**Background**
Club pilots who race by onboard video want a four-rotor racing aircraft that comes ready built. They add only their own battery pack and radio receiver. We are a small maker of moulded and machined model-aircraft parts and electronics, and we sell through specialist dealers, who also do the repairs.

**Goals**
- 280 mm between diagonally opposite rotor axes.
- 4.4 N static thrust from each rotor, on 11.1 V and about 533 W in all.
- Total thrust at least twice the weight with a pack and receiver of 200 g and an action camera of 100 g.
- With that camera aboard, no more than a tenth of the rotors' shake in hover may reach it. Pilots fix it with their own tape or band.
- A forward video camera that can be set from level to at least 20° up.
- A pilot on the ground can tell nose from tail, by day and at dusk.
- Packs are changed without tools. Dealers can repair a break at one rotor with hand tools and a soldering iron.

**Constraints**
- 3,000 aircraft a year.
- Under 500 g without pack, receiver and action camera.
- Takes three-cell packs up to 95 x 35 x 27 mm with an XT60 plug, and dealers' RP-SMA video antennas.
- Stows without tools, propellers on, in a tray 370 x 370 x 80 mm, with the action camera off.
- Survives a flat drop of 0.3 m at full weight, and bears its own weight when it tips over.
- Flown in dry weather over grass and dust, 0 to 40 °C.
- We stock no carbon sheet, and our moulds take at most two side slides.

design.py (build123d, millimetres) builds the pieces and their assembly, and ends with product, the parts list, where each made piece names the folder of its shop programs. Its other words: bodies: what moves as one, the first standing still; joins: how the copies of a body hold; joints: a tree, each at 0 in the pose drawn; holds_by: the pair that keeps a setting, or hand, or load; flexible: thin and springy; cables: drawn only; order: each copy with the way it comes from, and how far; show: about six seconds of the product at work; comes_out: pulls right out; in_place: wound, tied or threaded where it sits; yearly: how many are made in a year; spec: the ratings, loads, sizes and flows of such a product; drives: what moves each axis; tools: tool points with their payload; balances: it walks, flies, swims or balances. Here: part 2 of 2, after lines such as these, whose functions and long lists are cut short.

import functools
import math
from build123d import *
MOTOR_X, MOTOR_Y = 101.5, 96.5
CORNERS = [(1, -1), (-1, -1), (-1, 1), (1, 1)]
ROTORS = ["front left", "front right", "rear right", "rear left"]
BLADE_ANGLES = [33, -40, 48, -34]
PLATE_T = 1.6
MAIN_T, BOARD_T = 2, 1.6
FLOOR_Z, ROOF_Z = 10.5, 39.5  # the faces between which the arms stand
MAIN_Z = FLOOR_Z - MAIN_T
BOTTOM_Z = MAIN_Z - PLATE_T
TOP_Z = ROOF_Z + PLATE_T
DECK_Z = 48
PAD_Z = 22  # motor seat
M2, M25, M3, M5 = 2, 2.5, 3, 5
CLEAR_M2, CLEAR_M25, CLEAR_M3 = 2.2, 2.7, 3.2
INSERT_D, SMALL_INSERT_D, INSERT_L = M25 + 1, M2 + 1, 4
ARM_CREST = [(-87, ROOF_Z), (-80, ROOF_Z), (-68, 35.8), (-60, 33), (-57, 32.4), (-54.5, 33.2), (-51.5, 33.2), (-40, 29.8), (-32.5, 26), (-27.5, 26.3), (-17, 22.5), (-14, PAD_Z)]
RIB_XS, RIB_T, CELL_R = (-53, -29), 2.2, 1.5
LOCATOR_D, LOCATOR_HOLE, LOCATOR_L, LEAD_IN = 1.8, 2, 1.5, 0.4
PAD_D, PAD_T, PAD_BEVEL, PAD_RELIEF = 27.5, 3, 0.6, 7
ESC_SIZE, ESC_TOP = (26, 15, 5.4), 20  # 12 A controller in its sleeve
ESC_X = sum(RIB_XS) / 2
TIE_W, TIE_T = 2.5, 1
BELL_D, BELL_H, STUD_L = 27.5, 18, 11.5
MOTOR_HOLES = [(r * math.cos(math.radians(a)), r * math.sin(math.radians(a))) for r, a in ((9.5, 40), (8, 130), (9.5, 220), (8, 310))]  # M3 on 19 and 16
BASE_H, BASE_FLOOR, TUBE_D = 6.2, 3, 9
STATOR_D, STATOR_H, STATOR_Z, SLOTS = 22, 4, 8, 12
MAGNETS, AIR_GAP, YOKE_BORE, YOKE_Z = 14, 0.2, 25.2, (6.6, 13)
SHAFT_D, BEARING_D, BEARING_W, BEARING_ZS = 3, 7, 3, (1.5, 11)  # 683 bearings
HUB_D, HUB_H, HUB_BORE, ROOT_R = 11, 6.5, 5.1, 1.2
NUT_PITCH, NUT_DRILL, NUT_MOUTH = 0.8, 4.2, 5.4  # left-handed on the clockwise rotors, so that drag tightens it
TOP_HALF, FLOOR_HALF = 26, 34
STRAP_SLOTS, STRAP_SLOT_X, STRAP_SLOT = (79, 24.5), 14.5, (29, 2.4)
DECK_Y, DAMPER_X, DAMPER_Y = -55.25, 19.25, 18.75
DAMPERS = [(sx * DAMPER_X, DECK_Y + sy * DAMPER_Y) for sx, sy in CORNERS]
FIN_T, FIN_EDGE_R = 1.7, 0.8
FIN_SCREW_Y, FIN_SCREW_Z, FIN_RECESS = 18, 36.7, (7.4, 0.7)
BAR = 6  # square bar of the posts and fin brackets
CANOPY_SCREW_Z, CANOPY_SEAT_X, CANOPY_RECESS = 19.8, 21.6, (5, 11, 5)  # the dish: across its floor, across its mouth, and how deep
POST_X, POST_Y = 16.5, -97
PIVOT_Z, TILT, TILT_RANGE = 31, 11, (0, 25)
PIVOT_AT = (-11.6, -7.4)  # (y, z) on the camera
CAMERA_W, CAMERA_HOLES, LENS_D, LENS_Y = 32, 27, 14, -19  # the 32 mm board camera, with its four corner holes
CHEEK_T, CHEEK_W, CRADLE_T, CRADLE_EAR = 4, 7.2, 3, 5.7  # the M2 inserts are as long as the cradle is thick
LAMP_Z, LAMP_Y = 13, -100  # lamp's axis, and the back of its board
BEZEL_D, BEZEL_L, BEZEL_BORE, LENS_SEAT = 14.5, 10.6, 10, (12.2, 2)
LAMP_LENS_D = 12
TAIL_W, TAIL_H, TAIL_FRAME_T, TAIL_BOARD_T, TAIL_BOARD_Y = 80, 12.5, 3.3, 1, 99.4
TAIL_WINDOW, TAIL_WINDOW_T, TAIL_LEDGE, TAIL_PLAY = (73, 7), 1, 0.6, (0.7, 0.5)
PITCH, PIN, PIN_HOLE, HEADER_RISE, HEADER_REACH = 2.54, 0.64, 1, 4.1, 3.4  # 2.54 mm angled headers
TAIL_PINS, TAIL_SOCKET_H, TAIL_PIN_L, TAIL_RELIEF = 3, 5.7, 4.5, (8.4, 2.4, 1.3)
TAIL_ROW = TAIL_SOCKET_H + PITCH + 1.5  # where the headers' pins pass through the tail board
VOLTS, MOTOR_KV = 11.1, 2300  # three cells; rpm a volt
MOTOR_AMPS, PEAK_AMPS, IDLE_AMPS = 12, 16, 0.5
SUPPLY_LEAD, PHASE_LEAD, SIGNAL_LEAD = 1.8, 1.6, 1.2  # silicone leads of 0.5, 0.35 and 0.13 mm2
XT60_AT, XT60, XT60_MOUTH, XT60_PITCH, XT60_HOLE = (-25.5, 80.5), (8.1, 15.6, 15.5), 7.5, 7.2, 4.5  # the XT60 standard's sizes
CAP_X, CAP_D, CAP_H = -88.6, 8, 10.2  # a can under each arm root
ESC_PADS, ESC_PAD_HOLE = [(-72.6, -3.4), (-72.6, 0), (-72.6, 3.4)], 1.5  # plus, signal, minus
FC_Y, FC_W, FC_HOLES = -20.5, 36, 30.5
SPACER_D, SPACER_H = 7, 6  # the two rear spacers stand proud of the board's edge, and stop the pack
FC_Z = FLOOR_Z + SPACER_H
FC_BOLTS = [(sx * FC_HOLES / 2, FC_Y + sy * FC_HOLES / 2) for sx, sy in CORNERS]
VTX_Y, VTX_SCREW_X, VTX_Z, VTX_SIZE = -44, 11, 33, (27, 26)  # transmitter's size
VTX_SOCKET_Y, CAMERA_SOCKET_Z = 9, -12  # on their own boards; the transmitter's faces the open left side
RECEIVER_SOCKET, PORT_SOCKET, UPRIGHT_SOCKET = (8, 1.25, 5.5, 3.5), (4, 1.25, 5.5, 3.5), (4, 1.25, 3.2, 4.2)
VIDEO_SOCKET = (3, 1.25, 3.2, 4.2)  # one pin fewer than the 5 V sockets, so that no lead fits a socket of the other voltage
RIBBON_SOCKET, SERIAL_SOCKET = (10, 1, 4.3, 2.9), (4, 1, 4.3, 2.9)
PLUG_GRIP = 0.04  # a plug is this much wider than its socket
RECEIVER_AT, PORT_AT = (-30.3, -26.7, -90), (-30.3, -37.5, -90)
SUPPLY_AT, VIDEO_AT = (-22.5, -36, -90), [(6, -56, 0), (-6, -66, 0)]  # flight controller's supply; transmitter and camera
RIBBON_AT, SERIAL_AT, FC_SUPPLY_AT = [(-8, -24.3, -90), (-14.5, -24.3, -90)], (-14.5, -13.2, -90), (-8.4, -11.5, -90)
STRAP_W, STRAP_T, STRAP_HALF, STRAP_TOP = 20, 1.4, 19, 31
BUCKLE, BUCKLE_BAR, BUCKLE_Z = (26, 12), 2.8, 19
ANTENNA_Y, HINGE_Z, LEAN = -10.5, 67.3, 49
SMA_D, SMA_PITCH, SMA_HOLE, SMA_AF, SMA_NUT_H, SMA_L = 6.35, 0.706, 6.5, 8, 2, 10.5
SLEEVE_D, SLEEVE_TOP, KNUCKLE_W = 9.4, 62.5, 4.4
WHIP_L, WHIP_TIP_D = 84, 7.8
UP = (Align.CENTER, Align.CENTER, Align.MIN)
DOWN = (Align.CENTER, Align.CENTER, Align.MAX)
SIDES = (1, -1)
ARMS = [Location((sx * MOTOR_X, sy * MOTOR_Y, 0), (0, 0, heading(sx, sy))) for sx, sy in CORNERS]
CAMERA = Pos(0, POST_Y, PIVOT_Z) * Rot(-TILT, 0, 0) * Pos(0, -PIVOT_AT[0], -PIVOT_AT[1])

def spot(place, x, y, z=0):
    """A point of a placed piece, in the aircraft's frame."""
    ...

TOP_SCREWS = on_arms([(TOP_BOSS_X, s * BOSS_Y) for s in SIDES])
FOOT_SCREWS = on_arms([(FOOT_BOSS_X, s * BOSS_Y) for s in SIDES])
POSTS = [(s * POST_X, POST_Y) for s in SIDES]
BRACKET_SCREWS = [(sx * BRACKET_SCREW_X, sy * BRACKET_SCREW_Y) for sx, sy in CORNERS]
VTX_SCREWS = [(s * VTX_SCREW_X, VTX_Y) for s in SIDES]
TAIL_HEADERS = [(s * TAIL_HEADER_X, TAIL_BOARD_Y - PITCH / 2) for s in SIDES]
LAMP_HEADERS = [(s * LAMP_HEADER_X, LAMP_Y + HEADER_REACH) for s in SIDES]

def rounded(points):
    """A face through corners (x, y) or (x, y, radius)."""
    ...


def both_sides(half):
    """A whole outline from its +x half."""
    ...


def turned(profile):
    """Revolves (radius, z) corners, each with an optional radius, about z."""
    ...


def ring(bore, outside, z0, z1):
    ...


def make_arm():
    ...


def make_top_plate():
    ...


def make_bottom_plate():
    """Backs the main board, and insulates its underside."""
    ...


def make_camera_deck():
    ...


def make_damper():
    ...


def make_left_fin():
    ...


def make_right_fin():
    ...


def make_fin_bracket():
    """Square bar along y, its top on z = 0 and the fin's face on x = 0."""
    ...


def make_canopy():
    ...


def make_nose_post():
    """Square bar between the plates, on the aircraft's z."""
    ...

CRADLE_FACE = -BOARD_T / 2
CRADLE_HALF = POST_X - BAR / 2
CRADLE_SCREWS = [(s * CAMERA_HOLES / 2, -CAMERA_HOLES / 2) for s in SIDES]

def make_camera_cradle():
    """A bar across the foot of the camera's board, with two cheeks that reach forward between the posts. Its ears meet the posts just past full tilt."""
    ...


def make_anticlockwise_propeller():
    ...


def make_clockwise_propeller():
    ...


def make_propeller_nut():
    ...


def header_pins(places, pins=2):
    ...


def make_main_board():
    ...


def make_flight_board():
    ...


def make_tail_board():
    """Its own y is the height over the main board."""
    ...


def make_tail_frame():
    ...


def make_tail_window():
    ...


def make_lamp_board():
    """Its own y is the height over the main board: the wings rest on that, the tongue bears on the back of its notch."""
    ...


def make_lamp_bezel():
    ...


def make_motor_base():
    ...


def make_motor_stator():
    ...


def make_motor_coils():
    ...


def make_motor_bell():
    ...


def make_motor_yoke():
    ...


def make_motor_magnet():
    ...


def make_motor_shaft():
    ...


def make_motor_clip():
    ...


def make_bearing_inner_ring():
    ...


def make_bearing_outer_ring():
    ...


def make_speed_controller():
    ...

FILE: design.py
def make_cable_tie():
    """Runs lengthwise over both cross ribs and under the speed controller."""
    back, front, under = RIB_XS[0] - RIB_T / 2 - 0.4, RIB_XS[1] + RIB_T / 2 + 0.2, ESC_TOP - ESC_SIZE[2]
    high, low = ARM_CREST[5][1], ARM_CREST[9][1]

    def loop(out):
        return rounded([(back - out, under - out, 0.2 + out), (ESC_X - 11, under - out), (ESC_X, under - 1.6 - out, 30), (ESC_X + 11, under - out), (front + out, under - out, 0.2 + out),
                        (front + out, low + 0.3 + out * 0.8, 0.3 + out), (ESC_X, high - 0.9 + out, 30), (RIB_XS[0] + 2, high + out), (back - out, high + out, 0.2 + out)])

    with BuildPart() as tie:
        with BuildSketch(Plane.XZ):
            add(loop(TIE_T))
            add(loop(0), mode=Mode.SUBTRACT)
        extrude(amount=TIE_W / 2, both=True)
        with Locations((back - 1.9, 0, under + 1)):
            Box(3.6, 4.2, 4.4)
    return tie.part


def make_battery_plug():
    """XT60 male, upright."""
    width, length, height = XT60

    def shell(wall):
        x, y = width / 2 - wall, length / 2 - wall
        return rounded(both_sides([(x, y, 0.4), (x, 2.6 - y), (x - 2.4, -y)]))

    with BuildPart() as plug:
        extrude(shell(0), height)
        extrude(Pos(0, 0, height) * shell(0.7), -XT60_MOUTH, mode=Mode.SUBTRACT)
        with Locations(*[(s * width / 2, 0.9, 1.5) for s in SIDES]):  # finger grips
            Box(0.8, length - 5, 5, align=UP, mode=Mode.SUBTRACT)
        with GridLocations(0, XT60_PITCH, 1, 2):
            Hole(XT60_HOLE / 2 - 0.1)
    return plug.part


def make_battery_pin():
    with BuildPart() as pin:
        leg, floor = XT60_HOLE / 2 - 0.1, XT60[2] - XT60_MOUTH
        add(turned([(0, -MAIN_T - 1), (leg, -MAIN_T - 1), (leg, floor), (leg + 0.4, floor), (leg + 0.4, floor + 0.4), (1.75, floor + 0.4), (1.75, XT60[2] - 1, 1), (0, XT60[2] - 1)]))
        with Locations((0, 0, XT60[2])):
            Box(0.4, 4, 6, align=DOWN, mode=Mode.SUBTRACT)
            Box(4, 0.4, 6, align=DOWN, mode=Mode.SUBTRACT)
    return pin.part


def make_capacitor():
    with BuildPart() as can:
        with BuildSketch():
            RectangleRounded(CAP_D + 0.3, CAP_D + 0.3, 1.5)
        extrude(amount=1)
        add(turned([(0, 1), (CAP_D / 2, 1), (CAP_D / 2, 2), (CAP_D / 2 - 0.4, 2.6), (CAP_D / 2, 3.2), (CAP_D / 2, CAP_H, 0.6), (0, CAP_H)]))
    return can.part


def socket_mouth(size, upright):
    """Width of a socket's mouth, and its other size."""
    pins, pitch, depth, height = size
    return (pins - 1) * pitch + 1.8, (depth if upright else height) - 1.1


def make_socket(size, upright=False):
    """A keyed wire-to-board socket; its mouth faces up, or toward -y."""
    pins, pitch, depth, height = size
    width, across = socket_mouth(size, upright)
    with BuildPart() as socket:
        Box(width + 1.2, depth, height, align=UP)
        with Locations(Plane.XY.offset(height) if upright else Plane((0, -depth / 2, height / 2), x_dir=(1, 0, 0), z_dir=(0, -1, 0))):
            Box(width, across, 2.8, align=DOWN, mode=Mode.SUBTRACT)
            with Locations((0, across / 2)):
                Box(width / 2, 1.2, 1.5, align=DOWN, mode=Mode.SUBTRACT)  # keyway
    return socket.part


def make_plug(size, upright=False):
    """The plug of a lead; z is 0 at the socket's mouth and points out of it."""
    width, across = socket_mouth(size, upright)
    with BuildPart() as plug:
        Box(width + PLUG_GRIP, across, 2.8, align=DOWN)
        Box(width + 0.8, across, 1.2, align=UP)
        with Locations((0, across / 2)):
            Box(width / 2 - 0.2, 0.8, 1.4, align=DOWN)  # key
    return plug.part


def make_angle_header():
    """Two pins that rise from the main board and turn toward +y, into an upright board."""
    half = PIN / 2
    with BuildPart() as header:
        Box(2 * PITCH, PITCH, PITCH, align=UP)
        for s in SIDES:
            with BuildSketch(Plane.YZ.offset(s * PITCH / 2)):
                end = HEADER_REACH + BOARD_T + 0.6
                add(rounded([(-half, -MAIN_T - 0.8), (half, -MAIN_T - 0.8), (half, HEADER_RISE - half, 0.2), (end, HEADER_RISE - half), (end, HEADER_RISE + half), (-half, HEADER_RISE + half, 0.8)]))
            extrude(amount=half, both=True)
    return header.part


def make_tail_header():
    """Pins that stand in a tail socket and turn toward +y, into the tail board; z is 0 on the main board."""
    half, tip, end = PIN / 2, TAIL_SOCKET_H - TAIL_PIN_L, PITCH / 2 + TAIL_BOARD_T + 0.9
    with BuildPart() as header:
        with Locations((0, 0, TAIL_SOCKET_H)):
            Box(TAIL_PINS * PITCH, PITCH, PITCH, align=UP)
        for x, y in header_pins([(0, 0)], TAIL_PINS):
            with BuildSketch(Plane.YZ.offset(x)):
                add(rounded([(-half, tip), (half, tip), (half, TAIL_ROW - half, 0.2), (end, TAIL_ROW - half), (end, TAIL_ROW + half), (-half, TAIL_ROW + half, 0.8)]))
            extrude(amount=half, both=True)
    return header.part


def make_tail_socket():
    """The openings are drawn as narrow as the contact springs in them"""
    with BuildPart() as socket:
        Box(TAIL_PINS * PITCH, 2.5, TAIL_SOCKET_H, align=UP)
        with GridLocations(PITCH, 0, TAIL_PINS, 1):
            Box(0.6, 0.25, MAIN_T + 0.8, align=DOWN)
        with BuildSketch(Plane.XY.offset(TAIL_SOCKET_H)), GridLocations(PITCH, 0, TAIL_PINS, 1):
            Rectangle(0.9, PIN - PLUG_GRIP)
        extrude(amount=-TAIL_PIN_L - 0.4, mode=Mode.SUBTRACT)
        with BuildSketch(Plane.XY.offset(TAIL_SOCKET_H)), GridLocations(PITCH, 0, TAIL_PINS, 1):
            Rectangle(1.7, 1.4)
        extrude(amount=-LEAD_IN, taper=45, mode=Mode.SUBTRACT)
    return socket.part


def make_lamp_lens():
    """Collimator: z is 0 on the bezel's seat."""
    rim, depth = LAMP_LENS_D / 2, BEZEL_L - LENS_SEAT[1]
    with BuildPart() as lens:
        with BuildSketch(Plane.XZ):
            with BuildLine():
                Polyline((0, LENS_SEAT[1] + 0.9), (0, 4 - depth), (2, 4 - depth), (2.2, 2.6 - depth), (2.8, 2.6 - depth), (BEZEL_BORE / 2 - 0.1, 0), (rim, 0), (rim, LENS_SEAT[1] - 0.4))
                TangentArc((0, LENS_SEAT[1] + 0.9), (rim, LENS_SEAT[1] - 0.4), tangent=(1, 0))
            make_face()
        revolve(axis=Axis.Z)
    return lens.part


def make_lamp_led():
    with BuildPart() as led:
        Box(3.45, 3.45, 0.7, align=UP)
        add(turned([(0, 0.7), (1.4, 0.7), (1.4, 2.1, 1.3), (0, 2.1)]))
    return led.part


CAMERA_SOCKET = Pos(0, BOARD_T / 2, CAMERA_SOCKET_Z) * Rot(-90, 0, 0)
VTX_SOCKET = Location(Plane((VTX_SIZE[0] / 2 - VIDEO_SOCKET[3], VTX_SOCKET_Y, -VIDEO_SOCKET[2] / 2), x_dir=(0, -1, 0), z_dir=(1, 0, 0)))


def make_camera_board():
    socket = make_socket(VIDEO_SOCKET, True)
    with BuildPart() as board:
        with BuildSketch(Plane.XZ):
            RectangleRounded(CAMERA_W, CAMERA_W, 3.5)
            with GridLocations(CAMERA_HOLES, CAMERA_HOLES, 2, 2):
                Circle(CLEAR_M2 / 2, mode=Mode.SUBTRACT)
        extrude(amount=BOARD_T / 2, both=True)
        with BuildSketch(Plane.XZ.offset(-BOARD_T / 2)):  # processor, memory and small parts on its back
            Rectangle(9, 9)
            with Locations((-5, 11), (3, 11.5)):
                Rectangle(5, 4)
            with GridLocations(16, 3, 2, 4):
                Rectangle(2, 1.2)
        extrude(amount=-1)
        add(CAMERA_SOCKET * socket)
    return board.part


def make_camera_lens():
    """Holder and M12 x 0.5 lens barrel, along z from the board's face."""
    length, rim = CRADLE_FACE - LENS_Y, LENS_D / 2
    with BuildPart() as lens:
        with BuildSketch():
            RectangleRounded(16, 16, 1)
        extrude(amount=4)
        add(turned([(0, 4), (rim, 4), (rim, 9.5), (rim + 0.6, 9.5), (rim + 0.6, 11.5), (6, 11.5), (6, length - 4), (rim, length - 4), (rim, length, 0.5), (5.2, length), (4.6, length - 1.2), (0, length - 1.2)]))
    return lens.part


def make_camera_glass():
    with BuildPart() as glass:
        with BuildSketch(Plane.XZ):
            with BuildLine():
                Polyline((0, 0.9), (0, 0), (4.4, 0))
                TangentArc((0, 0.9), (4.4, 0), tangent=(1, 0))
            make_face()
        revolve(axis=Axis.Z)
    return glass.part


def make_transmitter_board():
    """With its socket; z is 0 under the board."""
    socket = make_socket(VIDEO_SOCKET, True)
    with BuildPart() as board:
        with BuildSketch():
            RectangleRounded(*VTX_SIZE, 1.5)
        extrude(amount=1)
        add(VTX_SOCKET * socket)
        with Locations(*[(s * VTX_SCREW_X, 0) for s in SIDES]):  # tapped pillars
            Cylinder(2.25, ROOF_Z - VTX_Z, align=UP)
            Hole(M25 / 2)
    return board.part


def make_transmitter_shield():
    with BuildPart() as shield:
        with Locations((0, 0, 1)):
            Box(16, VTX_SIZE[1] - 3, 3, align=UP)
        fillet(shield.edges().group_by(Axis.Z)[-1], 0.5)
    return shield.part


def make_antenna_jack():
    """Angled bulkhead jack; z is 0 under the top plate."""
    with BuildPart() as jack:
        with BuildSketch():
            RegularPolygon(SMA_AF / 2, 6, major_radius=False)
        extrude(amount=-2)
        Cylinder(SMA_D / 2, SMA_L, align=UP)
        with Locations((0, 0, -2)):
            Box(6, 6, 4.5, align=DOWN)
        with Locations(Plane.XZ), Locations((0, VTX_Z + 2.5 - ROOF_Z)):
            Cylinder(1.5, 6.5, align=UP)
        with Locations((0, 0, SMA_L)):
            Hole(2.3, 2)
    return jack.part


def make_antenna_nut():
    with BuildPart() as nut:
        with BuildSketch():
            RegularPolygon(SMA_AF / 2, 6, major_radius=False)
            Circle(SMA_D / 2, mode=Mode.SUBTRACT)
        extrude(amount=SMA_NUT_H)
    return nut.part


def make_antenna_base():
    """Coupling sleeve and the knuckle's tongue; z is 0 on the hinge."""
    rim, low, top = SLEEVE_D / 2, TOP_Z + SMA_NUT_H + 0.5 - HINGE_Z, SLEEVE_TOP - HINGE_Z
    with BuildPart() as base:
        add(turned([(SMA_D / 2, low), (rim, low, 0.4), (rim, low + 9), (rim - 0.4, low + 9.4), (rim, low + 9.8), (rim, top, 0.3), (0, top), (0, ROOF_Z + SMA_L - HINGE_Z), (SMA_D / 2, ROOF_Z + SMA_L - HINGE_Z)]))
        with BuildSketch(Plane.YZ):
            Circle(2.9)
            Rectangle(5.8, -top, align=(Align.CENTER, Align.MAX))
        extrude(amount=KNUCKLE_W / 2, both=True)
        with Locations(Plane.YZ):
            Cylinder(1, SLEEVE_D - 0.6)
    return base.part


def make_antenna_whip():
    rim, tip = SLEEVE_D / 2, WHIP_TIP_D / 2
    rings = [point for z in (WHIP_L - 11, WHIP_L - 9) for point in ((tip, z - 0.4), (tip - 0.25, z), (tip, z + 0.4))]
    with BuildPart() as whip:
        add(turned([(0, -3.2), (rim, -3.2, 0.4), (rim, 18, 20), (tip + 0.3, 30, 20), *rings, (tip, WHIP_L, tip - 0.2), (0, WHIP_L)]))
        with BuildSketch(Plane.YZ):  # the fork
            add(rounded([(-3.2, -4), (rim + 1, -4), (rim + 1, 4.9), (-3.2, 4.9, 1)]))
        extrude(amount=KNUCKLE_W / 2, both=True, mode=Mode.SUBTRACT)
        with BuildSketch(Plane.YZ):  # its cheeks are rounded to swing over the sleeve
            Rectangle(rim + 1, rim, align=(Align.MIN, Align.MAX))
            Circle(rim - 0.1, mode=Mode.SUBTRACT)
        extrude(amount=rim, both=True, mode=Mode.SUBTRACT)
        with Locations(Plane.YZ):
            Hole(1.03)
    return whip.part


def make_battery_strap():
    """A loop through the rear slots, with its buckle on the left and its rounded end lying on top."""
    def loop(out):
        x, side = STRAP_SLOT_X - STRAP_T / 2 + out, STRAP_HALF - STRAP_T + out
        return rounded(both_sides([(x, BOTTOM_Z - out, 0.3 + out), (x, FLOOR_Z + 1.5, 3 - out), (side, 18, 6 + out), (side, STRAP_TOP - 2 * STRAP_T + out, 8 + out)]))

    low, edge = STRAP_TOP - STRAP_T, STRAP_HALF
    with BuildPart() as end:
        with BuildSketch(Plane.XZ):
            add(rounded([(-edge, low + 0.6), (-8, low - 0.1, 20), (edge - 0.1, low - 0.1, 9.4), (edge - 0.1, 18.5), (edge + STRAP_T, 18.5), (edge + STRAP_T, STRAP_TOP, 10.8), (-8, STRAP_TOP, 20), (-edge, STRAP_TOP + 0.6)]))
        extrude(amount=STRAP_W / 2, both=True)
        with BuildSketch(), Locations((STRAP_W / 2, 0)):
            SlotOverall(2 * edge + STRAP_W - 0.2, STRAP_W - 0.2)
        extrude(amount=ROOF_Z, mode=Mode.INTERSECT)
    with BuildPart() as strap:
        with BuildSketch(Plane.XZ):
            add(loop(STRAP_T))
            add(loop(0), mode=Mode.SUBTRACT)
        extrude(amount=STRAP_W / 2, both=True)
        add(end.part)
        with BuildSketch(Plane.YZ.offset(STRAP_HALF - 1)), Locations((0, BUCKLE_Z)):
            RectangleRounded(*BUCKLE, 2.5)
            RectangleRounded(BUCKLE[0] - 2 * BUCKLE_BAR, BUCKLE[1] - 2 * BUCKLE_BAR, 0.8, mode=Mode.SUBTRACT)
        extrude(amount=BUCKLE_BAR)
    return strap.part


# ---------------------------------------------------------------- Standard parts
def make_screw(thread, length, head, height, key=0, crown=0):
    """z is 0 under the head, which has a rounded edge ("crown") or else a dome; a hexagon socket of that key, or a cross recess."""
    rim = head / 2
    top = [(rim, height, crown)] if crown else [(rim, 0.18 * height), (0.79 * rim, 0.75 * height, thread), (0.7 * key, height)]
    with BuildPart() as screw:
        add(turned([(0, -length), (thread * 0.38, -length), (thread / 2, thread * 0.12 - length), (thread / 2, 0), (rim, 0), *top, (0, height)]))
        with BuildSketch(Plane.XY.offset(height)):
            if key:
                RegularPolygon(key / 2, 6, major_radius=False)
            else:
                Rectangle(head * 0.55, 0.5)
                Rectangle(0.5, head * 0.55)
        extrude(amount=-0.6 * height, mode=Mode.SUBTRACT)
    return screw.part


def make_sleeve(bore, outside, length):
    with BuildPart() as sleeve:
        add(ring(bore, outside, -length, 0))
    return sleeve.part


def make_nut():
    with BuildPart() as nut:
        with BuildSketch():
            RegularPolygon(5.5 / 2, 6, major_radius=False)
            Circle(M3 / 2, mode=Mode.SUBTRACT)
        extrude(amount=2.4)
    return nut.part


# ---------------------------------------------------------------- Assembly
FLIP = Rot(180, 0, 0)
MOTORS = [arm * Pos(0, 0, PAD_Z) for arm in ARMS]
SPINS = [Location((sx * MOTOR_X, sy * MOTOR_Y, PAD_Z), (0, 0, angle)) for (sx, sy), angle in zip(CORNERS, BLADE_ANGLES)]
HUBS = [spin * Pos(0, 0, BELL_H) for spin in SPINS]
OUTWARD = [Rot(0, 90 * s, 0) for s in SIDES]
LAMP = Pos(0, LAMP_Y, FLOOR_Z) * Rot(90, 0, 0)
LAMP_FACE = LAMP * Pos(0, LAMP_Z - FLOOR_Z, BOARD_T)
TAIL = Pos(0, TAIL_BOARD_Y, FLOOR_Z) * Rot(90, 180, 0)
TAIL_FACE = TAIL * Pos(0, TAIL_H / 2, TAIL_BOARD_T)
LENS = CAMERA * Pos(0, CRADLE_FACE, 0) * Rot(90, 0, 0)
HINGE = Pos(0, ANTENNA_Y, HINGE_Z)


def stands(at, z):
    return Location((at[0], at[1], z), (0, 0, at[2]))


UPRIGHTS = [stands(SUPPLY_AT, FLOOR_Z), stands(FC_SUPPLY_AT, FC_Z + BOARD_T)]
PLUGS = [place * Pos(0, 0, UPRIGHT_SOCKET[3]) for place in UPRIGHTS]
VIDEOS = [stands(at, FLOOR_Z) for at in VIDEO_AT]
VIDEO_PLUGS = [place * Pos(0, 0, VIDEO_SOCKET[3]) for place in (*VIDEOS, Pos(0, VTX_Y, VTX_Z) * VTX_SOCKET, CAMERA * CAMERA_SOCKET)]
RIBBONS = [stands(at, z) for at, z in zip(RIBBON_AT, (FLOOR_Z, FC_Z + BOARD_T))]
RIBBON_MOUTH = Pos(0, -RIBBON_SOCKET[2] / 2, RIBBON_SOCKET[3] / 2) * Rot(90, 0, 0)

if __name__ == "__main__":
    arm, esc, tie, insert = make_arm(), make_speed_controller(), make_cable_tie(), make_sleeve(M25, INSERT_D, INSERT_L)
    small_insert = make_sleeve(M2, SMALL_INSERT_D, CRADLE_T)
    base, stator, coils, bell, yoke = make_motor_base(), make_motor_stator(), make_motor_coils(), make_motor_bell(), make_motor_yoke()
    magnet, shaft, clip, inner, outer = make_motor_magnet(), make_motor_shaft(), make_motor_clip(), make_bearing_inner_ring(), make_bearing_outer_ring()
    clockwise, anticlockwise, bullet = make_clockwise_propeller(), make_anticlockwise_propeller(), make_propeller_nut()
    damper, bracket, post = make_damper(), make_fin_bracket(), make_nose_post()
    capacitor, header, pin = make_capacitor(), make_angle_header(), make_battery_pin()
    tail_header, tail_socket = make_tail_header(), make_tail_socket()
    upright, upright_plug = make_socket(UPRIGHT_SOCKET, True), make_plug(UPRIGHT_SOCKET, True)
    video, video_plug = make_socket(VIDEO_SOCKET, True), make_plug(VIDEO_SOCKET, True)
    ribbon, ribbon_plug = make_socket(RIBBON_SOCKET), make_plug(RIBBON_SOCKET)
    top_screw, floor_screw, pivot_screw = make_screw(M25, 6, 4.5, 2.5, 2, 0.25), make_screw(M25, 8, 4.7, 1.4, 1.5), make_screw(M25, 10, 4.7, 1.4, 1.5)
    motor_screw, stack_screw = make_screw(M3, 6, 5.7, 1.65, 2), make_screw(M3, 14, 5.7, 1.65, 2)
    cover_screw, camera_screw = make_screw(M2, 5, 4, 1.6, crown=0.9), make_screw(M2, 4, 4, 1.6, crown=0.9)
    spacer, nut = make_sleeve(CLEAR_M3, SPACER_D, SPACER_H), make_nut()
    assembly = Compound(children=[
        Pos(0, 0, BOTTOM_Z) * make_bottom_plate(),  # Bottom plate-1
        Pos(0, 0, MAIN_Z) * make_main_board(),  # Main board-1
        Pos(0, 0, ROOF_Z) * make_top_plate(),  # Top plate-1
        *[place * arm for place in ARMS],  # Arm
        *[Pos(x, y, ROOF_Z) * insert for x, y in TOP_SCREWS],  # Insert
        *[Pos(x, y, FLOOR_Z) * FLIP * insert for x, y in FOOT_SCREWS],  # Insert
        *[CAMERA * Pos(s * CRADLE_HALF, *PIVOT_AT) * out * insert for s, out in zip(SIDES, OUTWARD)],  # Insert
        *[place * esc for place in ARMS],  # Speed controller
        *[place * tie for place in ARMS],  # Cable tie
        *[place * base for place in MOTORS],  # Motor base
        *[place * stator for place in MOTORS],  # Motor stator
        *[place * coils for place in MOTORS],  # Motor coils
        *[place * Pos(0, 0, z) * outer for place in MOTORS for z in BEARING_ZS],  # Bearing outer ring
        *[place * Pos(0, 0, z) * inner for place in SPINS for z in BEARING_ZS],  # Bearing inner ring
        *[place * bell for place in SPINS[0::2]],  # Left-hand bell
        *[place * bell for place in SPINS[1::2]],  # Right-hand bell
        *[place * yoke for place in SPINS],  # Motor yoke
        *[place * Rot(0, 0, k * 360 / MAGNETS) * magnet for place in SPINS for k in range(MAGNETS)],  # Motor magnet
        *[place * shaft for place in SPINS],  # Motor shaft
        *[place * clip for place in SPINS],  # Motor clip
        *[place * Pos(x, y, -PAD_T) * FLIP * motor_screw for place in MOTORS for x, y in MOTOR_HOLES],  # Motor screw
        HUBS[0] * clockwise,  # Front left propeller-1
        HUBS[1] * anticlockwise,  # Front right propeller-1
        HUBS[2] * clockwise,  # Rear right propeller-1
        HUBS[3] * anticlockwise,  # Rear left propeller-1
        *[place * Pos(0, 0, HUB_H) * bullet for place in HUBS[0::2]],  # Left-hand nut
        *[place * Pos(0, 0, HUB_H) * bullet for place in HUBS[1::2]],  # Right-hand nut
        *[Pos(x, y) * post for x, y in POSTS],  # Nose post
        *[Pos(x, y, BOTTOM_Z) * FLIP * floor_screw for x, y in FOOT_SCREWS + POSTS],  # Floor screw
        *[Pos(x, y, TOP_Z) * top_screw for x, y in TOP_SCREWS + POSTS + BRACKET_SCREWS + VTX_SCREWS],  # Top screw
        *[Pos(x, y, ROOF_Z) * damper for x, y in DAMPERS],  # Damper
        Pos(0, DECK_Y, DECK_Z) * make_camera_deck(),  # Camera deck-1
        *[Rot(0, 0, turn) * Pos(TOP_HALF, 0, ROOF_Z) * bracket for turn in (0, 180)],  # Fin bracket
        Pos(TOP_HALF, 0) * make_left_fin(),  # Left fin-1
        Pos(-TOP_HALF, 0) * make_right_fin(),  # Right fin-1
        Pos(0, 0) * make_canopy(),  # Canopy-1
        *[Pos(s * (TOP_HALF + FIN_T - FIN_RECESS[1]), t * FIN_SCREW_Y, FIN_SCREW_Z) * out * cover_screw for s, out in zip(SIDES, OUTWARD) for t in SIDES],  # Cover screw
        *[Pos(s * CANOPY_SEAT_X, POST_Y, CANOPY_SCREW_Z) * out * cover_screw for s, out in zip(SIDES, OUTWARD)],  # Cover screw
        CAMERA * make_camera_cradle(),  # Camera cradle-1
        *[CAMERA * Pos(x, CRADLE_FACE, z) * Rot(-90, 0, 0) * small_insert for x, z in CRADLE_SCREWS],  # Small insert
        CAMERA * make_camera_board(),  # Camera board-1
        LENS * make_camera_lens(),  # Camera lens-1
        LENS * Pos(0, 0, CRADLE_FACE - LENS_Y - 1.2) * make_camera_glass(),  # Camera glass-1
        *[CAMERA * Pos(x, BOARD_T / 2, z) * Rot(-90, 0, 0) * camera_screw for x, z in CRADLE_SCREWS],  # Camera screw
        *[Pos(s * (POST_X + BAR / 2), POST_Y, PIVOT_Z) * out * pivot_screw for s, out in zip(SIDES, OUTWARD)],  # Pivot screw
        LAMP * make_lamp_board(),  # Lamp board-1
        LAMP_FACE * make_lamp_led(),  # Lamp LED-1
        LAMP_FACE * make_lamp_bezel(),  # Lamp bezel-1
        LAMP_FACE * Pos(0, 0, BEZEL_L - LENS_SEAT[1]) * make_lamp_lens(),  # Lamp lens-1
        TAIL * make_tail_board(),  # Tail board-1
        TAIL_FACE * make_tail_frame(),  # Tail frame-1
        TAIL_FACE * Pos(0, 0, TAIL_FRAME_T - TAIL_WINDOW_T) * make_tail_window(),  # Tail window-1
        *[Pos(x, y, FLOOR_Z) * tail_header for x, y in TAIL_HEADERS],  # Tail header
        *[Pos(x, y, FLOOR_Z) * tail_socket for x, y in TAIL_HEADERS],  # Tail socket
        *[Pos(x, y, FLOOR_Z) * Rot(0, 0, 180) * header for x, y in LAMP_HEADERS],  # Angle header
        Pos(*XT60_AT, FLOOR_Z) * make_battery_plug(),  # Battery plug-1
        *[Pos(XT60_AT[0], XT60_AT[1] + s * XT60_PITCH / 2, FLOOR_Z) * pin for s in SIDES],  # Battery pin
        *[place * Pos(CAP_X, 0, FLOOR_Z) * capacitor for place in ARMS],  # Capacitor
        stands(RECEIVER_AT, FLOOR_Z) * make_socket(RECEIVER_SOCKET),  # Receiver socket-1
        stands(PORT_AT, FLOOR_Z) * make_socket(PORT_SOCKET),  # Telemetry socket-1
        *[place * upright for place in UPRIGHTS],  # Upright socket
        *[place * upright_plug for place in PLUGS],  # Lead plug
        *[place * video for place in VIDEOS],  # Video socket
        *[place * video_plug for place in VIDEO_PLUGS],  # Video plug
        *[place * ribbon for place in RIBBONS],  # Ribbon socket
        *[place * RIBBON_MOUTH * ribbon_plug for place in RIBBONS],  # Ribbon plug
        Pos(0, FC_Y, FC_Z) * make_flight_board(),  # Flight board-1
        stands(SERIAL_AT, FC_Z + BOARD_T) * make_socket(SERIAL_SOCKET),  # Serial socket-1
        *[Pos(x, y, FC_Z) * spacer for x, y in FC_BOLTS],  # Spacer
        *[Pos(x, y, BOTTOM_Z) * FLIP * stack_screw for x, y in FC_BOLTS],  # Stack screw
        *[Pos(x, y, FC_Z + BOARD_T) * nut for x, y in FC_BOLTS],  # Stack nut
        Pos(0, VTX_Y, VTX_Z) * make_transmitter_board(),  # Transmitter board-1
        Pos(0, VTX_Y, VTX_Z) * make_transmitter_shield(),  # Transmitter shield-1

        Pos(0, ANTENNA_Y, ROOF_Z) * make_antenna_jack(),  # Antenna jack-1
        Pos(0, ANTENNA_Y, TOP_Z) * make_antenna_nut(),  # Antenna nut-1
        HINGE * make_antenna_base(),  # Antenna base-1
        HINGE * Rot(-LEAN, 0, 0) * make_antenna_whip(),  # Antenna whip-1
        Pos(0, STRAP_SLOTS[0]) * make_battery_strap(),  # Battery strap-1
    ])


# ---------------------------------------------------------------- Product
def copies(name, first, last=None):
    return [f"{name}-{n}" for n in range(first, (last or first) + 1)]


def thread(male, diameter, pitch, start, end):
    return {"male": male, "d": diameter, "pitch": pitch, "from": list(start), "to": list(end)}


def handed(name, n):
    """The bell or nut of rotor n."""
    return f"{'Left' if n % 2 else 'Right'}-hand {name}-{(n + 1) // 2}"


def rotor_parts(n):
    return [handed("bell", n), f"Motor yoke-{n}", f"Motor shaft-{n}", f"Motor clip-{n}", *copies("Bearing inner ring", 2 * n - 1, 2 * n), *copies("Motor magnet", MAGNETS * (n - 1) + 1, MAGNETS * n)]


def stator_parts(n):
    return [f"Motor base-{n}", f"Motor stator-{n}", f"Motor coils-{n}", *copies("Bearing outer ring", 2 * n - 1, 2 * n)]


def put(names, way, travel=30):
    return {"put": names, "from": list(way), "travel": travel}


def way(place, x, y, z):
    """A direction on a placed piece, in the aircraft's frame."""
    return tuple((Vector(spot(place, x, y, z)) - place.position).normalized())


def lead(diameter, colour, points, place=Location()):
    """A cable through (point, direction) pairs on the frame."""
    return {"d": diameter, "finish": colour, "through": [["frame", list(spot(place, *point)), list(way(place, *along))] for point, along in points]}


def plugged(diameter, colour, start, points, end, pin=0, body="frame"):
    """A lead from one plug through points on the frame to another plug, on that body; pin is how far it lies from the plugs' middle."""
    through = [["frame", list(spot(start, pin, 0, 1.2)), list(way(start, 0, 0, 1))], *(["frame", list(point), list(Vector(along).normalized())] for point, along in points),
               [body, list(spot(end, pin, 0, 1.2)), list(way(end, 0, 0, -1))]]
    return {"d": diameter, "finish": colour, "through": through}


def arm_leads(place, slack):
    """Supply and signal from the board's ear to the speed controller, and three phases on to the motor. Slack leads hang in a loop, the red one down to that height."""
    back, front, z = ESC_X - ESC_SIZE[0] / 2, ESC_X + ESC_SIZE[0] / 2, ESC_TOP - ESC_SIZE[2] / 2
    leads = []
    for (x, y), diameter, colour, out, share in zip(ESC_PADS, (SUPPLY_LEAD, SIGNAL_LEAD, SUPPLY_LEAD), ("red silicone", "yellow silicone", "black silicone"), (-5.5, 3.4, 5.8), (1, 0.65, 0.45)):
        if slack:
            low = FLOOR_Z - 1 - share * (FLOOR_Z - 1 - slack)
            points = [((x, y, FLOOR_Z + 0.9), (1, 0, 0.5)), ((x + 4.8, y, FLOOR_Z - 0.5), (1, 0, -1.5)), ((-63, (y + out) / 2, low), (1, 0, 0)),
                      ((-58.2, out, low / 2 + 7.3), (0.5, 0, 1)), ((back, out, z - 1), (1, 0, 1.2))]
        else:
            points = [((x, y, FLOOR_Z), (0.5, 0, 1)), ((-66, (y + out) / 2, z), (1, 0, 0.2)), ((back, out, z), (1, 0, 0))]
        leads.append(lead(diameter, colour, points, place))
    for y in (-2.1, 0, 2.1):
        start = math.copysign(3.2 + abs(y), y) if y else 3.2
        leads.append(lead(PHASE_LEAD, "black silicone", [((front, start, z), (1, 0, 0.3)), ((-20.5, (start + y) / 2, 21.5), (1, 0, 0.9)), ((-14, y, PAD_Z + 3.4), (1, 0, 0.2)), ((-9, y, PAD_Z + 3.8), (1, 0, 0.2))], place))
    return leads


MOTOR = "brushless outrunner motor 2204 with five-vent bell, 2300 KV, 11.1 V 12 A, M5 stud, sold in both hands"
STUD = thread(True, M5, NUT_PITCH, (0, 0, BELL_H), (0, 0, BELL_H + STUD_L))
CAMERA_UNIT = "FPV board camera 700 lines, 12 V 0.8 W, M12 lens"
TRANSMITTER = "5.8 GHz video transmitter 25 mW, 12 V 1.5 W"
ANTENNA = "5.8 GHz dipole antenna, RP-SMA, with friction hinge"
PLUG = "XT60 male battery plug, upright, 60 A"
PROPELLERS = [f"{name.capitalize()} propeller-1" for name in ROTORS]
BLACK, SATIN, LAMINATE, ANODISED = "#1b1a1a plastic", "#262525 plastic", "#232120 plastic", "black anodised"
ABOVE, BELOW, AHEAD, BEHIND, LEFT, RIGHT = (0, 0, 1), (0, 0, -1), (0, -1, 0), (0, 1, 0), (1, 0, 0), (-1, 0, 0)
NUMBERS = (1, 2, 3, 4)
RIBBON_ENDS = [spot(place * RIBBON_MOUTH, 0, 0, 1.2) for place in RIBBONS]
TORQUE_CONSTANT = 60 / (2 * math.pi * MOTOR_KV)  # N m an ampere
RATED_TORQUE, PEAK_TORQUE = (round(TORQUE_CONSTANT * (amps - IDLE_AMPS), 3) for amps in (MOTOR_AMPS, PEAK_AMPS))
FULL_SPEED = MOTOR_KV * VOLTS * 6  # degrees a second, unloaded

product = {
    "name": "FPV racing quadcopter, 280 mm",
    "yearly": 3000,
    "pieces": {
        "Arm": {"folder": "arm", "material": "PA6-GF30", "finish": SATIN},
        "Top plate": {"folder": "top_plate", "material": "FR4", "finish": LAMINATE},
        "Bottom plate": {"folder": "bottom_plate", "material": "FR4", "finish": LAMINATE},
        "Camera deck": {"folder": "camera_deck", "material": "FR4", "finish": LAMINATE},
        "Damper": {"folder": "damper", "material": "silicone", "finish": "#e8283c rubber"},
        "Canopy": {"folder": "canopy", "material": "ABS", "finish": SATIN},
        "Left fin": {"folder": "left_fin", "material": "ABS", "finish": SATIN},
        "Right fin": {"folder": "right_fin", "material": "ABS", "finish": SATIN},
        "Fin bracket": {"folder": "fin_bracket", "material": "aluminium 6061-T6", "finish": ANODISED},
        "Nose post": {"folder": "nose_post", "material": "aluminium 6061-T6", "finish": ANODISED},
        "Camera cradle": {"folder": "camera_cradle", "material": "PA6-GF30", "finish": BLACK},
        "Front left propeller": {"folder": "clockwise_propeller", "material": "PA6", "finish": "#f4f4f8 plastic"},
        "Front right propeller": {"folder": "anticlockwise_propeller", "material": "PA6", "finish": "#f4f4f8 plastic"},
        "Rear right propeller": {"folder": "clockwise_propeller", "material": "PA6", "finish": "#2e2d2c plastic"},
        "Rear left propeller": {"folder": "anticlockwise_propeller", "material": "PA6", "finish": "#2e2d2c plastic"},
        "Left-hand nut": {"folder": "left_hand_nut", "material": "aluminium 6061-T6", "finish": ANODISED},
        "Right-hand nut": {"folder": "right_hand_nut", "material": "aluminium 6061-T6", "finish": ANODISED},
        "Main board": {"folder": "main_board", "material": "FR4", "finish": BLACK},
        "Flight board": {"folder": "flight_board", "material": "FR4", "finish": BLACK},
        "Tail board": {"folder": "tail_board", "material": "FR4", "finish": BLACK},
        "Lamp board": {"folder": "lamp_board", "material": "FR4", "finish": BLACK},
        "Tail frame": {"folder": "tail_frame", "material": "ABS", "finish": SATIN},
        "Tail window": {"folder": "tail_window", "material": "acrylic", "finish": "#e6eaf2 plastic"},
        "Lamp bezel": {"folder": "lamp_bezel", "material": "aluminium 6061-T6", "finish": ANODISED},
        "Motor base": {"bought": MOTOR, "material": "aluminium 7075", "finish": ANODISED, "grams": 4.3, "threads": [thread(False, M3, 0.5, (x, y, 0), (x, y, BASE_FLOOR)) for x, y in MOTOR_HOLES]},
        "Motor stator": {"bought": MOTOR, "material": "electrical steel", "finish": "#3c5240 paint", "grams": 4.6},
        "Motor coils": {"bought": MOTOR, "material": "copper", "finish": "copper", "grams": 4.4},
        "Left-hand bell": {"bought": MOTOR, "material": "aluminium 7075", "finish": ANODISED, "grams": 2.8, "threads": [{**STUD, "left": True}]},
        "Right-hand bell": {"bought": MOTOR, "material": "aluminium 7075", "finish": ANODISED, "grams": 2.8, "threads": [STUD]},
        "Motor yoke": {"bought": MOTOR, "material": "steel", "finish": "#1b1a1a paint", "grams": 4.6},
        "Motor magnet": {"bought": MOTOR, "material": "neodymium", "finish": "nickel", "grams": 0.24},
        "Motor shaft": {"bought": MOTOR, "material": "hardened steel", "finish": "steel", "grams": 0.9},
        "Motor clip": {"bought": MOTOR, "material": "spring steel", "finish": "blackened steel", "grams": 0.07},
        "Bearing outer ring": {"bought": MOTOR, "material": "bearing steel", "finish": "steel", "grams": 0.3},
        "Bearing inner ring": {"bought": MOTOR, "material": "bearing steel", "finish": "steel", "grams": 0.15},
        "Speed controller": {"bought": "brushless speed controller 12 A, 16 A peak, 2 to 4 cells, sleeved", "material": "FR4", "finish": BLACK, "grams": 7},
        "Cable tie": {"bought": "cable tie 2.5 x 160, nylon, 80 N", "material": "pa66", "finish": SATIN, "grams": 0.35, "flexible": True},
        "Camera board": {"bought": CAMERA_UNIT, "material": "FR4", "finish": BLACK, "grams": 6},
        "Camera lens": {"bought": CAMERA_UNIT, "material": "ABS", "finish": SATIN, "grams": 5},
        "Camera glass": {"bought": CAMERA_UNIT, "material": "glass", "finish": "#1a1420 plastic", "grams": 0.07},
        "Transmitter board": {"bought": TRANSMITTER, "material": "FR4", "finish": "#1c5a3c plastic", "grams": 5,
                              "threads": [thread(False, M25, 0.45, (s * VTX_SCREW_X, 0, ROOF_Z - VTX_Z), (s * VTX_SCREW_X, 0, 0)) for s in SIDES]},
        "Transmitter shield": {"bought": TRANSMITTER, "material": "nickel silver", "finish": "nickel", "grams": 3},
        "Antenna jack": {"bought": "RP-SMA bulkhead jack, angled, 1/4-36", "material": "brass", "finish": "gold", "grams": 3.5, "threads": [thread(True, SMA_D, SMA_PITCH, (0, 0, 0), (0, 0, SMA_L))]},
        "Antenna nut": {"bought": "SMA panel nut 1/4-36", "material": "brass", "finish": "gold", "grams": 0.4, "threads": [thread(False, SMA_D, SMA_PITCH, (0, 0, 0), (0, 0, SMA_NUT_H))]},
        "Antenna base": {"bought": ANTENNA, "material": "ABS", "finish": BLACK, "grams": 4.5,
                         "threads": [thread(False, SMA_D, SMA_PITCH, (0, 0, TOP_Z + SMA_NUT_H + 0.5 - HINGE_Z), (0, 0, ROOF_Z + SMA_L - HINGE_Z))]},
        "Antenna whip": {"bought": ANTENNA, "material": "ABS", "finish": SATIN, "grams": 4.5},
        "Lamp LED": {"bought": "white power LED 3535, 3 V 0.5 W", "material": "ceramic", "finish": "#f2e24a plastic", "grams": 0.05},
        "Lamp lens": {"bought": "LED collimator lens 12 mm, 30 degrees", "material": "acrylic", "finish": "#f0e88c plastic", "grams": 0.6},
        "Battery plug": {"bought": PLUG, "material": "PA6", "finish": "#f5b400 plastic", "grams": 1.4},
        "Battery pin": {"bought": PLUG, "material": "brass", "finish": "gold", "grams": 1.3},
        "Capacitor": {"bought": "electrolytic capacitor 220 uF 25 V, 8 x 10, low ESR", "material": "aluminium", "finish": "aluminium", "grams": 0.9},
        "Angle header": {"bought": "pin header 1x2, 2.54 mm pitch, reverse angled (bar on the board), pins clipped", "material": "brass", "finish": BLACK, "grams": 0.2},
        "Tail header": {"bought": "pin header 1x3, 2.54 mm pitch, angled, 4.5 mm pins, gold-plated", "material": "brass", "finish": BLACK, "grams": 0.2},
        "Tail socket": {"bought": "pin header, female 1x3, 2.54 mm pitch, 5.7 mm high, gold-plated for 500 matings", "material": "PBT", "finish": BLACK, "grams": 0.1},
        "Receiver socket": {"bought": "board socket 1.25 mm, 8 pins, side entry", "material": "PA6", "finish": "#eee4d0 plastic", "grams": 0.3},
        "Telemetry socket": {"bought": "board socket 1.25 mm, 4 pins, side entry", "material": "PA6", "finish": "#eee4d0 plastic", "grams": 0.2},
        "Upright socket": {"bought": "board socket 1.25 mm, 4 pins, top entry", "material": "PA6", "finish": "#eee4d0 plastic", "grams": 0.15},
        "Lead plug": {"bought": "crimp plug 1.25 mm, 4 pins", "material": "PA6", "finish": "#f4f0e8 plastic", "grams": 0.1},
        "Video socket": {"bought": "board socket 1.25 mm, 3 pins, top entry", "material": "PA6", "finish": "#eee4d0 plastic", "grams": 0.12},
        "Video plug": {"bought": "crimp plug 1.25 mm, 3 pins", "material": "PA6", "finish": "#f4f0e8 plastic", "grams": 0.08},
        "Ribbon socket": {"bought": "board socket 1 mm, 10 pins, side entry", "material": "PA6", "finish": "#d8d8dc plastic", "grams": 0.25},
        "Ribbon plug": {"bought": "crimp plug 1 mm, 10 pins", "material": "PA6", "finish": "#d8d8dc plastic", "grams": 0.15},
        "Serial socket": {"bought": "board socket 1 mm, 4 pins, side entry", "material": "PA6", "finish": "#eee4d0 plastic", "grams": 0.1},
        "Battery strap": {"bought": "hook-and-loop battery strap 20 x 160, with buckle", "material": "fabric", "finish": "#2a2624 fabric", "grams": 4},
        "Insert": {"bought": "INSERT M2.5x4"},
        "Small insert": {"bought": "INSERT M2x3"},
        "Top screw": {"bought": "ISO4762 M2.5x6", "finish": "blackened steel"},
        "Floor screw": {"bought": "ISO7380 M2.5x8", "finish": "blackened steel"},
        "Pivot screw": {"bought": "ISO7380 M2.5x10", "finish": "blackened steel"},  # with a nylon locking patch
        "Motor screw": {"bought": "ISO7380 M3x6", "finish": "blackened steel"},
        "Stack screw": {"bought": "ISO7380 M3x14", "finish": "blackened steel"},
        "Stack nut": {"bought": "ISO4032 M3", "finish": "blackened steel"},
        "Cover screw": {"bought": "ISO7045 M2x5", "finish": "blackened steel"},  # with a nylon locking patch, fitted dry through the ABS of canopy and fins
        "Camera screw": {"bought": "ISO7045 M2x4", "finish": "blackened steel"},
        "Spacer": {"bought": "black nylon spacer 3.2 x 7 x 6", "material": "PA6", "finish": BLACK, "grams": 0.2},
    },
    "bodies": {
        "frame": ["Bottom plate-1"],
        **{f"{name} rotor": [*rotor_parts(n), propeller, handed("nut", n)] for n, name, propeller in zip(NUMBERS, ROTORS, PROPELLERS)},
        "camera": ["Camera cradle-1", "Camera board-1", "Camera lens-1", "Camera glass-1", *copies("Camera screw", 1, 2), *copies("Pivot screw", 1, 2),
                   *copies("Insert", 17, 18), *copies("Small insert", 1, 2), "Video plug-4"],
        "whip": ["Antenna whip-1"],
        "tail light": ["Tail board-1", "Tail frame-1", "Tail window-1", *copies("Tail header", 1, 2)],
    },
    "joins": [
        # the inserts are pressed in hot, and the wall of each hole melts into their knurls
        *[[f"Insert-{first + 2 * (n - 1) + k}", f"Arm-{n}", "press"] for first in (1, 9) for n in NUMBERS for k in (0, 1)],
        *[[name, "Camera cradle-1", "press"] for name in copies("Insert", 17, 18) + copies("Small insert", 1, 2)],
        *[[f"Cable tie-{n}", f"{name}-{n}", "tie"] for n in NUMBERS for name in ("Arm", "Speed controller")],
        # the dampers' soft lips are pulled through the holes
        *[[damper, plate, "snap"] for damper in copies("Damper", 1, 4) for plate in ("Top plate-1", "Camera deck-1")],
        *[[name, "Main board-1", "solder"] for name in (*copies("Battery pin", 1, 2), *copies("Capacitor", 1, 4), *copies("Angle header", 1, 2), *copies("Video socket", 1, 2),
                                                        *copies("Tail socket", 1, 2), "Upright socket-1", "Receiver socket-1", "Telemetry socket-1", "Ribbon socket-1")],
        *[[name, "Flight board-1", "solder"] for name in ("Ribbon socket-2", "Serial socket-1", "Upright socket-2")],
        *[[name, "Tail board-1", "solder"] for name in copies("Tail header", 1, 2)],
        *[[name, "Lamp board-1", "solder"] for name in (*copies("Angle header", 1, 2), "Lamp LED-1")],
        # the plugs are held by their contacts and a friction ramp, and pull out by hand
        *[[f"Lead plug-{n}", f"Upright socket-{n}", "press"] for n in (1, 2)],
        *[[plug, socket, "press"] for plug, socket in zip(copies("Video plug", 1, 4), (*copies("Video socket", 1, 2), "Transmitter board-1", "Camera board-1"))],
        *[[f"Ribbon plug-{n}", f"Ribbon socket-{n}", "press"] for n in (1, 2)],
        ["Lamp bezel-1", "Lamp board-1", "glue"], ["Lamp lens-1", "Lamp bezel-1", "glue"],
        ["Tail frame-1", "Tail board-1", "glue"], ["Tail window-1", "Tail frame-1", "glue"],
        ["Camera lens-1", "Camera board-1", "glue"], ["Camera glass-1", "Camera lens-1", "glue"],
        # the strap runs through slots of plate and board, and closes by buckle and hook-and-loop
        ["Battery strap-1", "Bottom plate-1", "tie"],
    ],
    "joints": [
        *[{"name": name, "type": "hinge", "on": "frame", "moves": f"{name} rotor", "at": list(spot(place, 0, 0, STATOR_Z)), "axis": [0, 0, 1]} for name, place in zip(ROTORS, MOTORS)],
        # Tilt is set with the canopy off and both pivot screws slackened; tightened, they clamp the inserts to the posts.
        {"name": "camera tilt", "type": "hinge", "on": "frame", "moves": "camera", "at": [0, POST_Y, PIVOT_Z], "axis": [-1, 0, 0],
         "range": [TILT_RANGE[0] - TILT, TILT_RANGE[1] - TILT], "holds_by": ["Camera cradle-1", "Nose post-1"]},
        {"name": "antenna", "type": "hinge", "on": "frame", "moves": "whip", "at": [0, ANTENNA_Y, HINGE_Z], "axis": [-1, 0, 0],
         "range": [-LEAN, 90 - LEAN], "holds_by": ["Antenna whip-1", "Antenna base-1"]},
        # Six contact springs hold the tail light, which weighs 5 g; it is pulled off upward to change the pack
        {"name": "tail light", "type": "slide", "on": "frame", "moves": "tail light", "at": [0, TAIL_HEADERS[0][1], FLOOR_Z], "axis": [0, 0, 1],
         "range": [0, 2 * TAIL_PIN_L], "comes_out": True, "holds_by": ["Tail header-1", "Tail socket-1"]},
    ],
    "drives": [{"joint": name, "by": [f"Motor stator-{n}", handed("bell", n)], "rated": RATED_TORQUE, "peak": PEAK_TORQUE, "speed": FULL_SPEED, "brake": False} for n, name in zip(NUMBERS, ROTORS)],
    "tools": [{"on": "Camera deck-1", "at": [0, DECK_Y, DECK_Z + PLATE_T], "payload_kg": 0.1}],
    "balances": True,
    # Rails
    #   VBAT  11.1 V, 48 A (64 A peak): the pilot's three-cell pack, through the XT60 plug into the main board's planes
    #   +5V   5 V, 0.6 A: step-down converter on the main board
    #   VIDEO 11.1 V, 0.25 A: VBAT through an LC filter on the main board
    #   +3V3  3.3 V, 0.1 A: regulator on the flight board, fed through one diode from +5V and another from USB, so that USB powers nothing else
    # Loads
    #   each motor: its 12 A speed controller, by three black phase leads; rotor position is sensed on the idle phase, so no encoder; no brake
    #   each speed controller: red and black leads (VBAT) and a yellow one (throttle pulse) from the main board's ear
    #   flight board, with gyroscope and accelerometer: +5V, pack voltage and buzzer by the four-wire lead; four throttle pulses and six receiver channels by the ribbon
    #   receiver: four sticks, disarm switch and flight mode on six inputs; a pulse-train or serial receiver uses the first alone
    #   camera and transmitter: VIDEO and the composite signal, each by its own lead; the antenna jack by the coaxial lead
    #   headlight (+5V): through its angled headers; tail light (VBAT): through its two sockets
    # Protection: resettable fuses feed tail light and VIDEO, and the converter limits its own current. The flight board reads the pack's
    #   voltage and sounds the buzzer when it is low. The motor rail has no fuse, as on all such racers.
    #   A TVS array guards the USB data lines. The two video sockets share one three-pin pin-out, and the 5 V sockets of four pins another.
    # Pack and receiver are the pilot's own, and are no part of the product. The bay takes packs up to 95 x 35 x 27 mm: with the tail light
    #   lifted off, the pack slides in flat from behind until it meets the two rear spacers. For packs under 85 mm the strap goes through the front slots.
    # Stop: the radio's disarm switch or a lost link ends the throttle pulses; pulling the XT60 cuts every rail
    "cables": [
        *[cable for place, slack in zip(ARMS, (None, 5, 8.5, None)) for cable in arm_leads(place, slack)],
        *[plugged(0.8, colour, PLUGS[0], [((-20.5 + 0.9 * k, -31 - 0.9 * k, 24 + 0.5 * k), (0.5, 1, 0.6)), ((-13 + 0.9 * k, -18 - 0.9 * k, 27.5 + 0.5 * k), (0.6, 1, 0.1))], PLUGS[1], k * UPRIGHT_SOCKET[1])
          for k, colour in zip((-1.5, -0.5, 0.5, 1.5), ("red silicone", *["black silicone"] * 3))],
        *[lead(0.8, "black silicone", [((RIBBON_ENDS[1][0], RIBBON_ENDS[1][1] + dy, RIBBON_ENDS[1][2]), RIGHT), ((-22.5, RIBBON_ENDS[1][1] + dy, 15.8), BELOW),
                                       ((-18, RIBBON_ENDS[0][1] + dy, RIBBON_ENDS[0][2]), LEFT), ((RIBBON_ENDS[0][0], RIBBON_ENDS[0][1] + dy, RIBBON_ENDS[0][2]), LEFT)]) for dy in (k - 4.5 for k in range(10))],
        # the transmitter's lead is 75 mm long and lies in a loop, so that the top plate lifts 50 mm with it plugged in; the camera's is 55 mm long
        plugged(1.8, "black silicone", VIDEO_PLUGS[0], [((5.5, -49, 24.5), BEHIND), ((4, -30, 25), BEHIND), ((14, -18, 26.5), LEFT), ((23.5, -27, 29), (0, -1, 0.25))], VIDEO_PLUGS[2]),
        plugged(1.8, "black silicone", VIDEO_PLUGS[1], [((-9, -59, 24), BEHIND), ((-3.5, -53, 27.5), (1, 0, 0.2)), ((2, -60, 27.5), (0, -1, -0.2))], VIDEO_PLUGS[3], body="camera"),
        lead(1.8, "#b08868 plastic", [((0, VTX_Y + VTX_SIZE[1] / 2 - 1.5, VTX_Z + 2.5), BEHIND), ((0, ANTENNA_Y - 6.5, VTX_Z + 2.5), BEHIND)]),
    ],
    # Each arm's leads are soldered once it stands on the floor. Screws and nuts in metal threads get medium thread lock,
    # save the patch-locked pivot and cover screws, the antenna and the self-tightening propeller nuts; neither step is listed
    "order": [
        put(["Bottom plate-1"], ABOVE),
        {"group": "floor", "steps": [
            put(["Main board-1"], ABOVE),
            put([*copies("Capacitor", 1, 4), *copies("Video socket", 1, 2), "Upright socket-1", "Receiver socket-1", "Telemetry socket-1", "Ribbon socket-1", *copies("Angle header", 1, 2), *copies("Tail socket", 1, 2)], ABOVE),
            put(["Battery plug-1", *copies("Battery pin", 1, 2)], ABOVE),
            {"group": "headlight", "steps": [put([f"Lamp {name}-1"], AHEAD) for name in ("board", "LED", "bezel", "lens")]},
            put(["@headlight"], AHEAD),
        ]},
        put(["@floor"], ABOVE),
        put(["Ribbon plug-1"], RIGHT, 6),
        put(copies("Stack screw", 1, 4), BELOW),
        put(copies("Spacer", 1, 4), ABOVE),
        {"group": "flight controller", "steps": [put(["Flight board-1"], ABOVE), put(["Ribbon socket-2", "Serial socket-1", "Upright socket-2"], ABOVE)]},
        put(["@flight controller"], ABOVE),
        put(copies("Stack nut", 1, 4), ABOVE),
        put(["Ribbon plug-2"], RIGHT),
        put(copies("Lead plug", 1, 2) + copies("Video plug", 1, 2), ABOVE),
        # the posts are screwed to the cradle's cheeks on the bench, and the whole nose goes on before the arms
        {"group": "nose", "steps": [
            put(["Camera cradle-1"], ABOVE), put(["Insert-17"], LEFT), put(["Insert-18"], RIGHT),
            put(copies("Small insert", 1, 2), way(CAMERA, 0, 1, 0)),
            put(["Camera board-1", "Camera lens-1", "Camera glass-1"], way(CAMERA, 0, 1, 0)),
            put(copies("Camera screw", 1, 2), way(CAMERA, 0, 1, 0)),
            put(["Nose post-1"], LEFT), put(["Pivot screw-1"], LEFT, 12),
            put(["Nose post-2"], RIGHT), put(["Pivot screw-2"], RIGHT, 12),
        ]},
        put(["@nose"], ABOVE, 40),
        put(copies("Floor screw", 9, 10), BELOW),
        put(["Video plug-4"], way(CAMERA, 0, 1, 0), 10),
        *[step for n in NUMBERS for step in (
            {"group": f"arm {n}", "steps": [
                put([f"Arm-{n}"], ABOVE),
                put(copies("Insert", 2 * n - 1, 2 * n), ABOVE),
                put(copies("Insert", 2 * n + 7, 2 * n + 8), BELOW),
                put([f"Speed controller-{n}"], BELOW),
                {"put": [f"Cable tie-{n}"], "in_place": "tied"},
                put(stator_parts(n) + rotor_parts(n), ABOVE),
                put(copies("Motor screw", 4 * n - 3, 4 * n), BELOW),
            ]},
            put([f"@arm {n}"], ABOVE, 40),
            put(copies("Floor screw", 2 * n - 1, 2 * n), BELOW))],
        {"group": "roof", "steps": [
            put(["Top plate-1"], ABOVE),
            put([*copies("Fin bracket", 1, 2), "Antenna jack-1"], BELOW),
            put(["Transmitter board-1", "Transmitter shield-1"], BELOW),
            put([*copies("Top screw", 11, 16), "Antenna nut-1"], ABOVE),
            put(copies("Damper", 1, 4), ABOVE),
        ]},
        {"put": ["@roof"], "path": [[0, 0, 4], [0, 3, 12], [0, 0, 20]]},
        put(copies("Top screw", 1, 10), ABOVE),
        put(["Video plug-3"], LEFT),
        put(["Camera deck-1"], ABOVE),
        put(["Antenna base-1", "Antenna whip-1"], ABOVE),
        put(["Canopy-1"], AHEAD, 45),
        put(["Left fin-1", "Right fin-1"], ABOVE, 40),
        put([*copies("Cover screw", 1, 2), "Cover screw-5"], LEFT, 10), put([*copies("Cover screw", 3, 4), "Cover screw-6"], RIGHT, 10),
        {"put": ["Battery strap-1"], "in_place": "threaded"},
        {"group": "tail light", "steps": [put(["Tail board-1"], BEHIND), put(copies("Tail header", 1, 2), AHEAD), put(["Tail frame-1"], BEHIND), put(["Tail window-1"], BEHIND)]},
        put(["@tail light"], ABOVE, 15),
        put(PROPELLERS, ABOVE),
        put([handed("nut", n) for n in NUMBERS], ABOVE),
    ],
    "show": [
        {"move": {"camera tilt": TILT_RANGE[0] - TILT, "antenna": -30}, "seconds": 0.8},
        {"move": {"camera tilt": TILT_RANGE[1] - TILT, "antenna": 15}, "seconds": 0.8},
        {"light": True, "seconds": 0.4},
        {"move": {name: turn * 360 for name, turn in zip(ROTORS, (-1, 1, -1, 1))}, "seconds": 1},
        {"move": {name: turn * 2880 for name, turn in zip(ROTORS, (-1, 1, -1, 1))}, "seconds": 3, "steady": True},
    ],
    "spec": {"grams": 440, "volts": VOLTS, "watts": 4 * MOTOR_AMPS * VOLTS,
             "loads": [{"on": f"Motor base-{n}", "newtons": 4.4, "way": list(ABOVE), "at": list(spot(place, 0, 0, BELL_H))} for n, place in zip(NUMBERS, MOTORS)]},
}
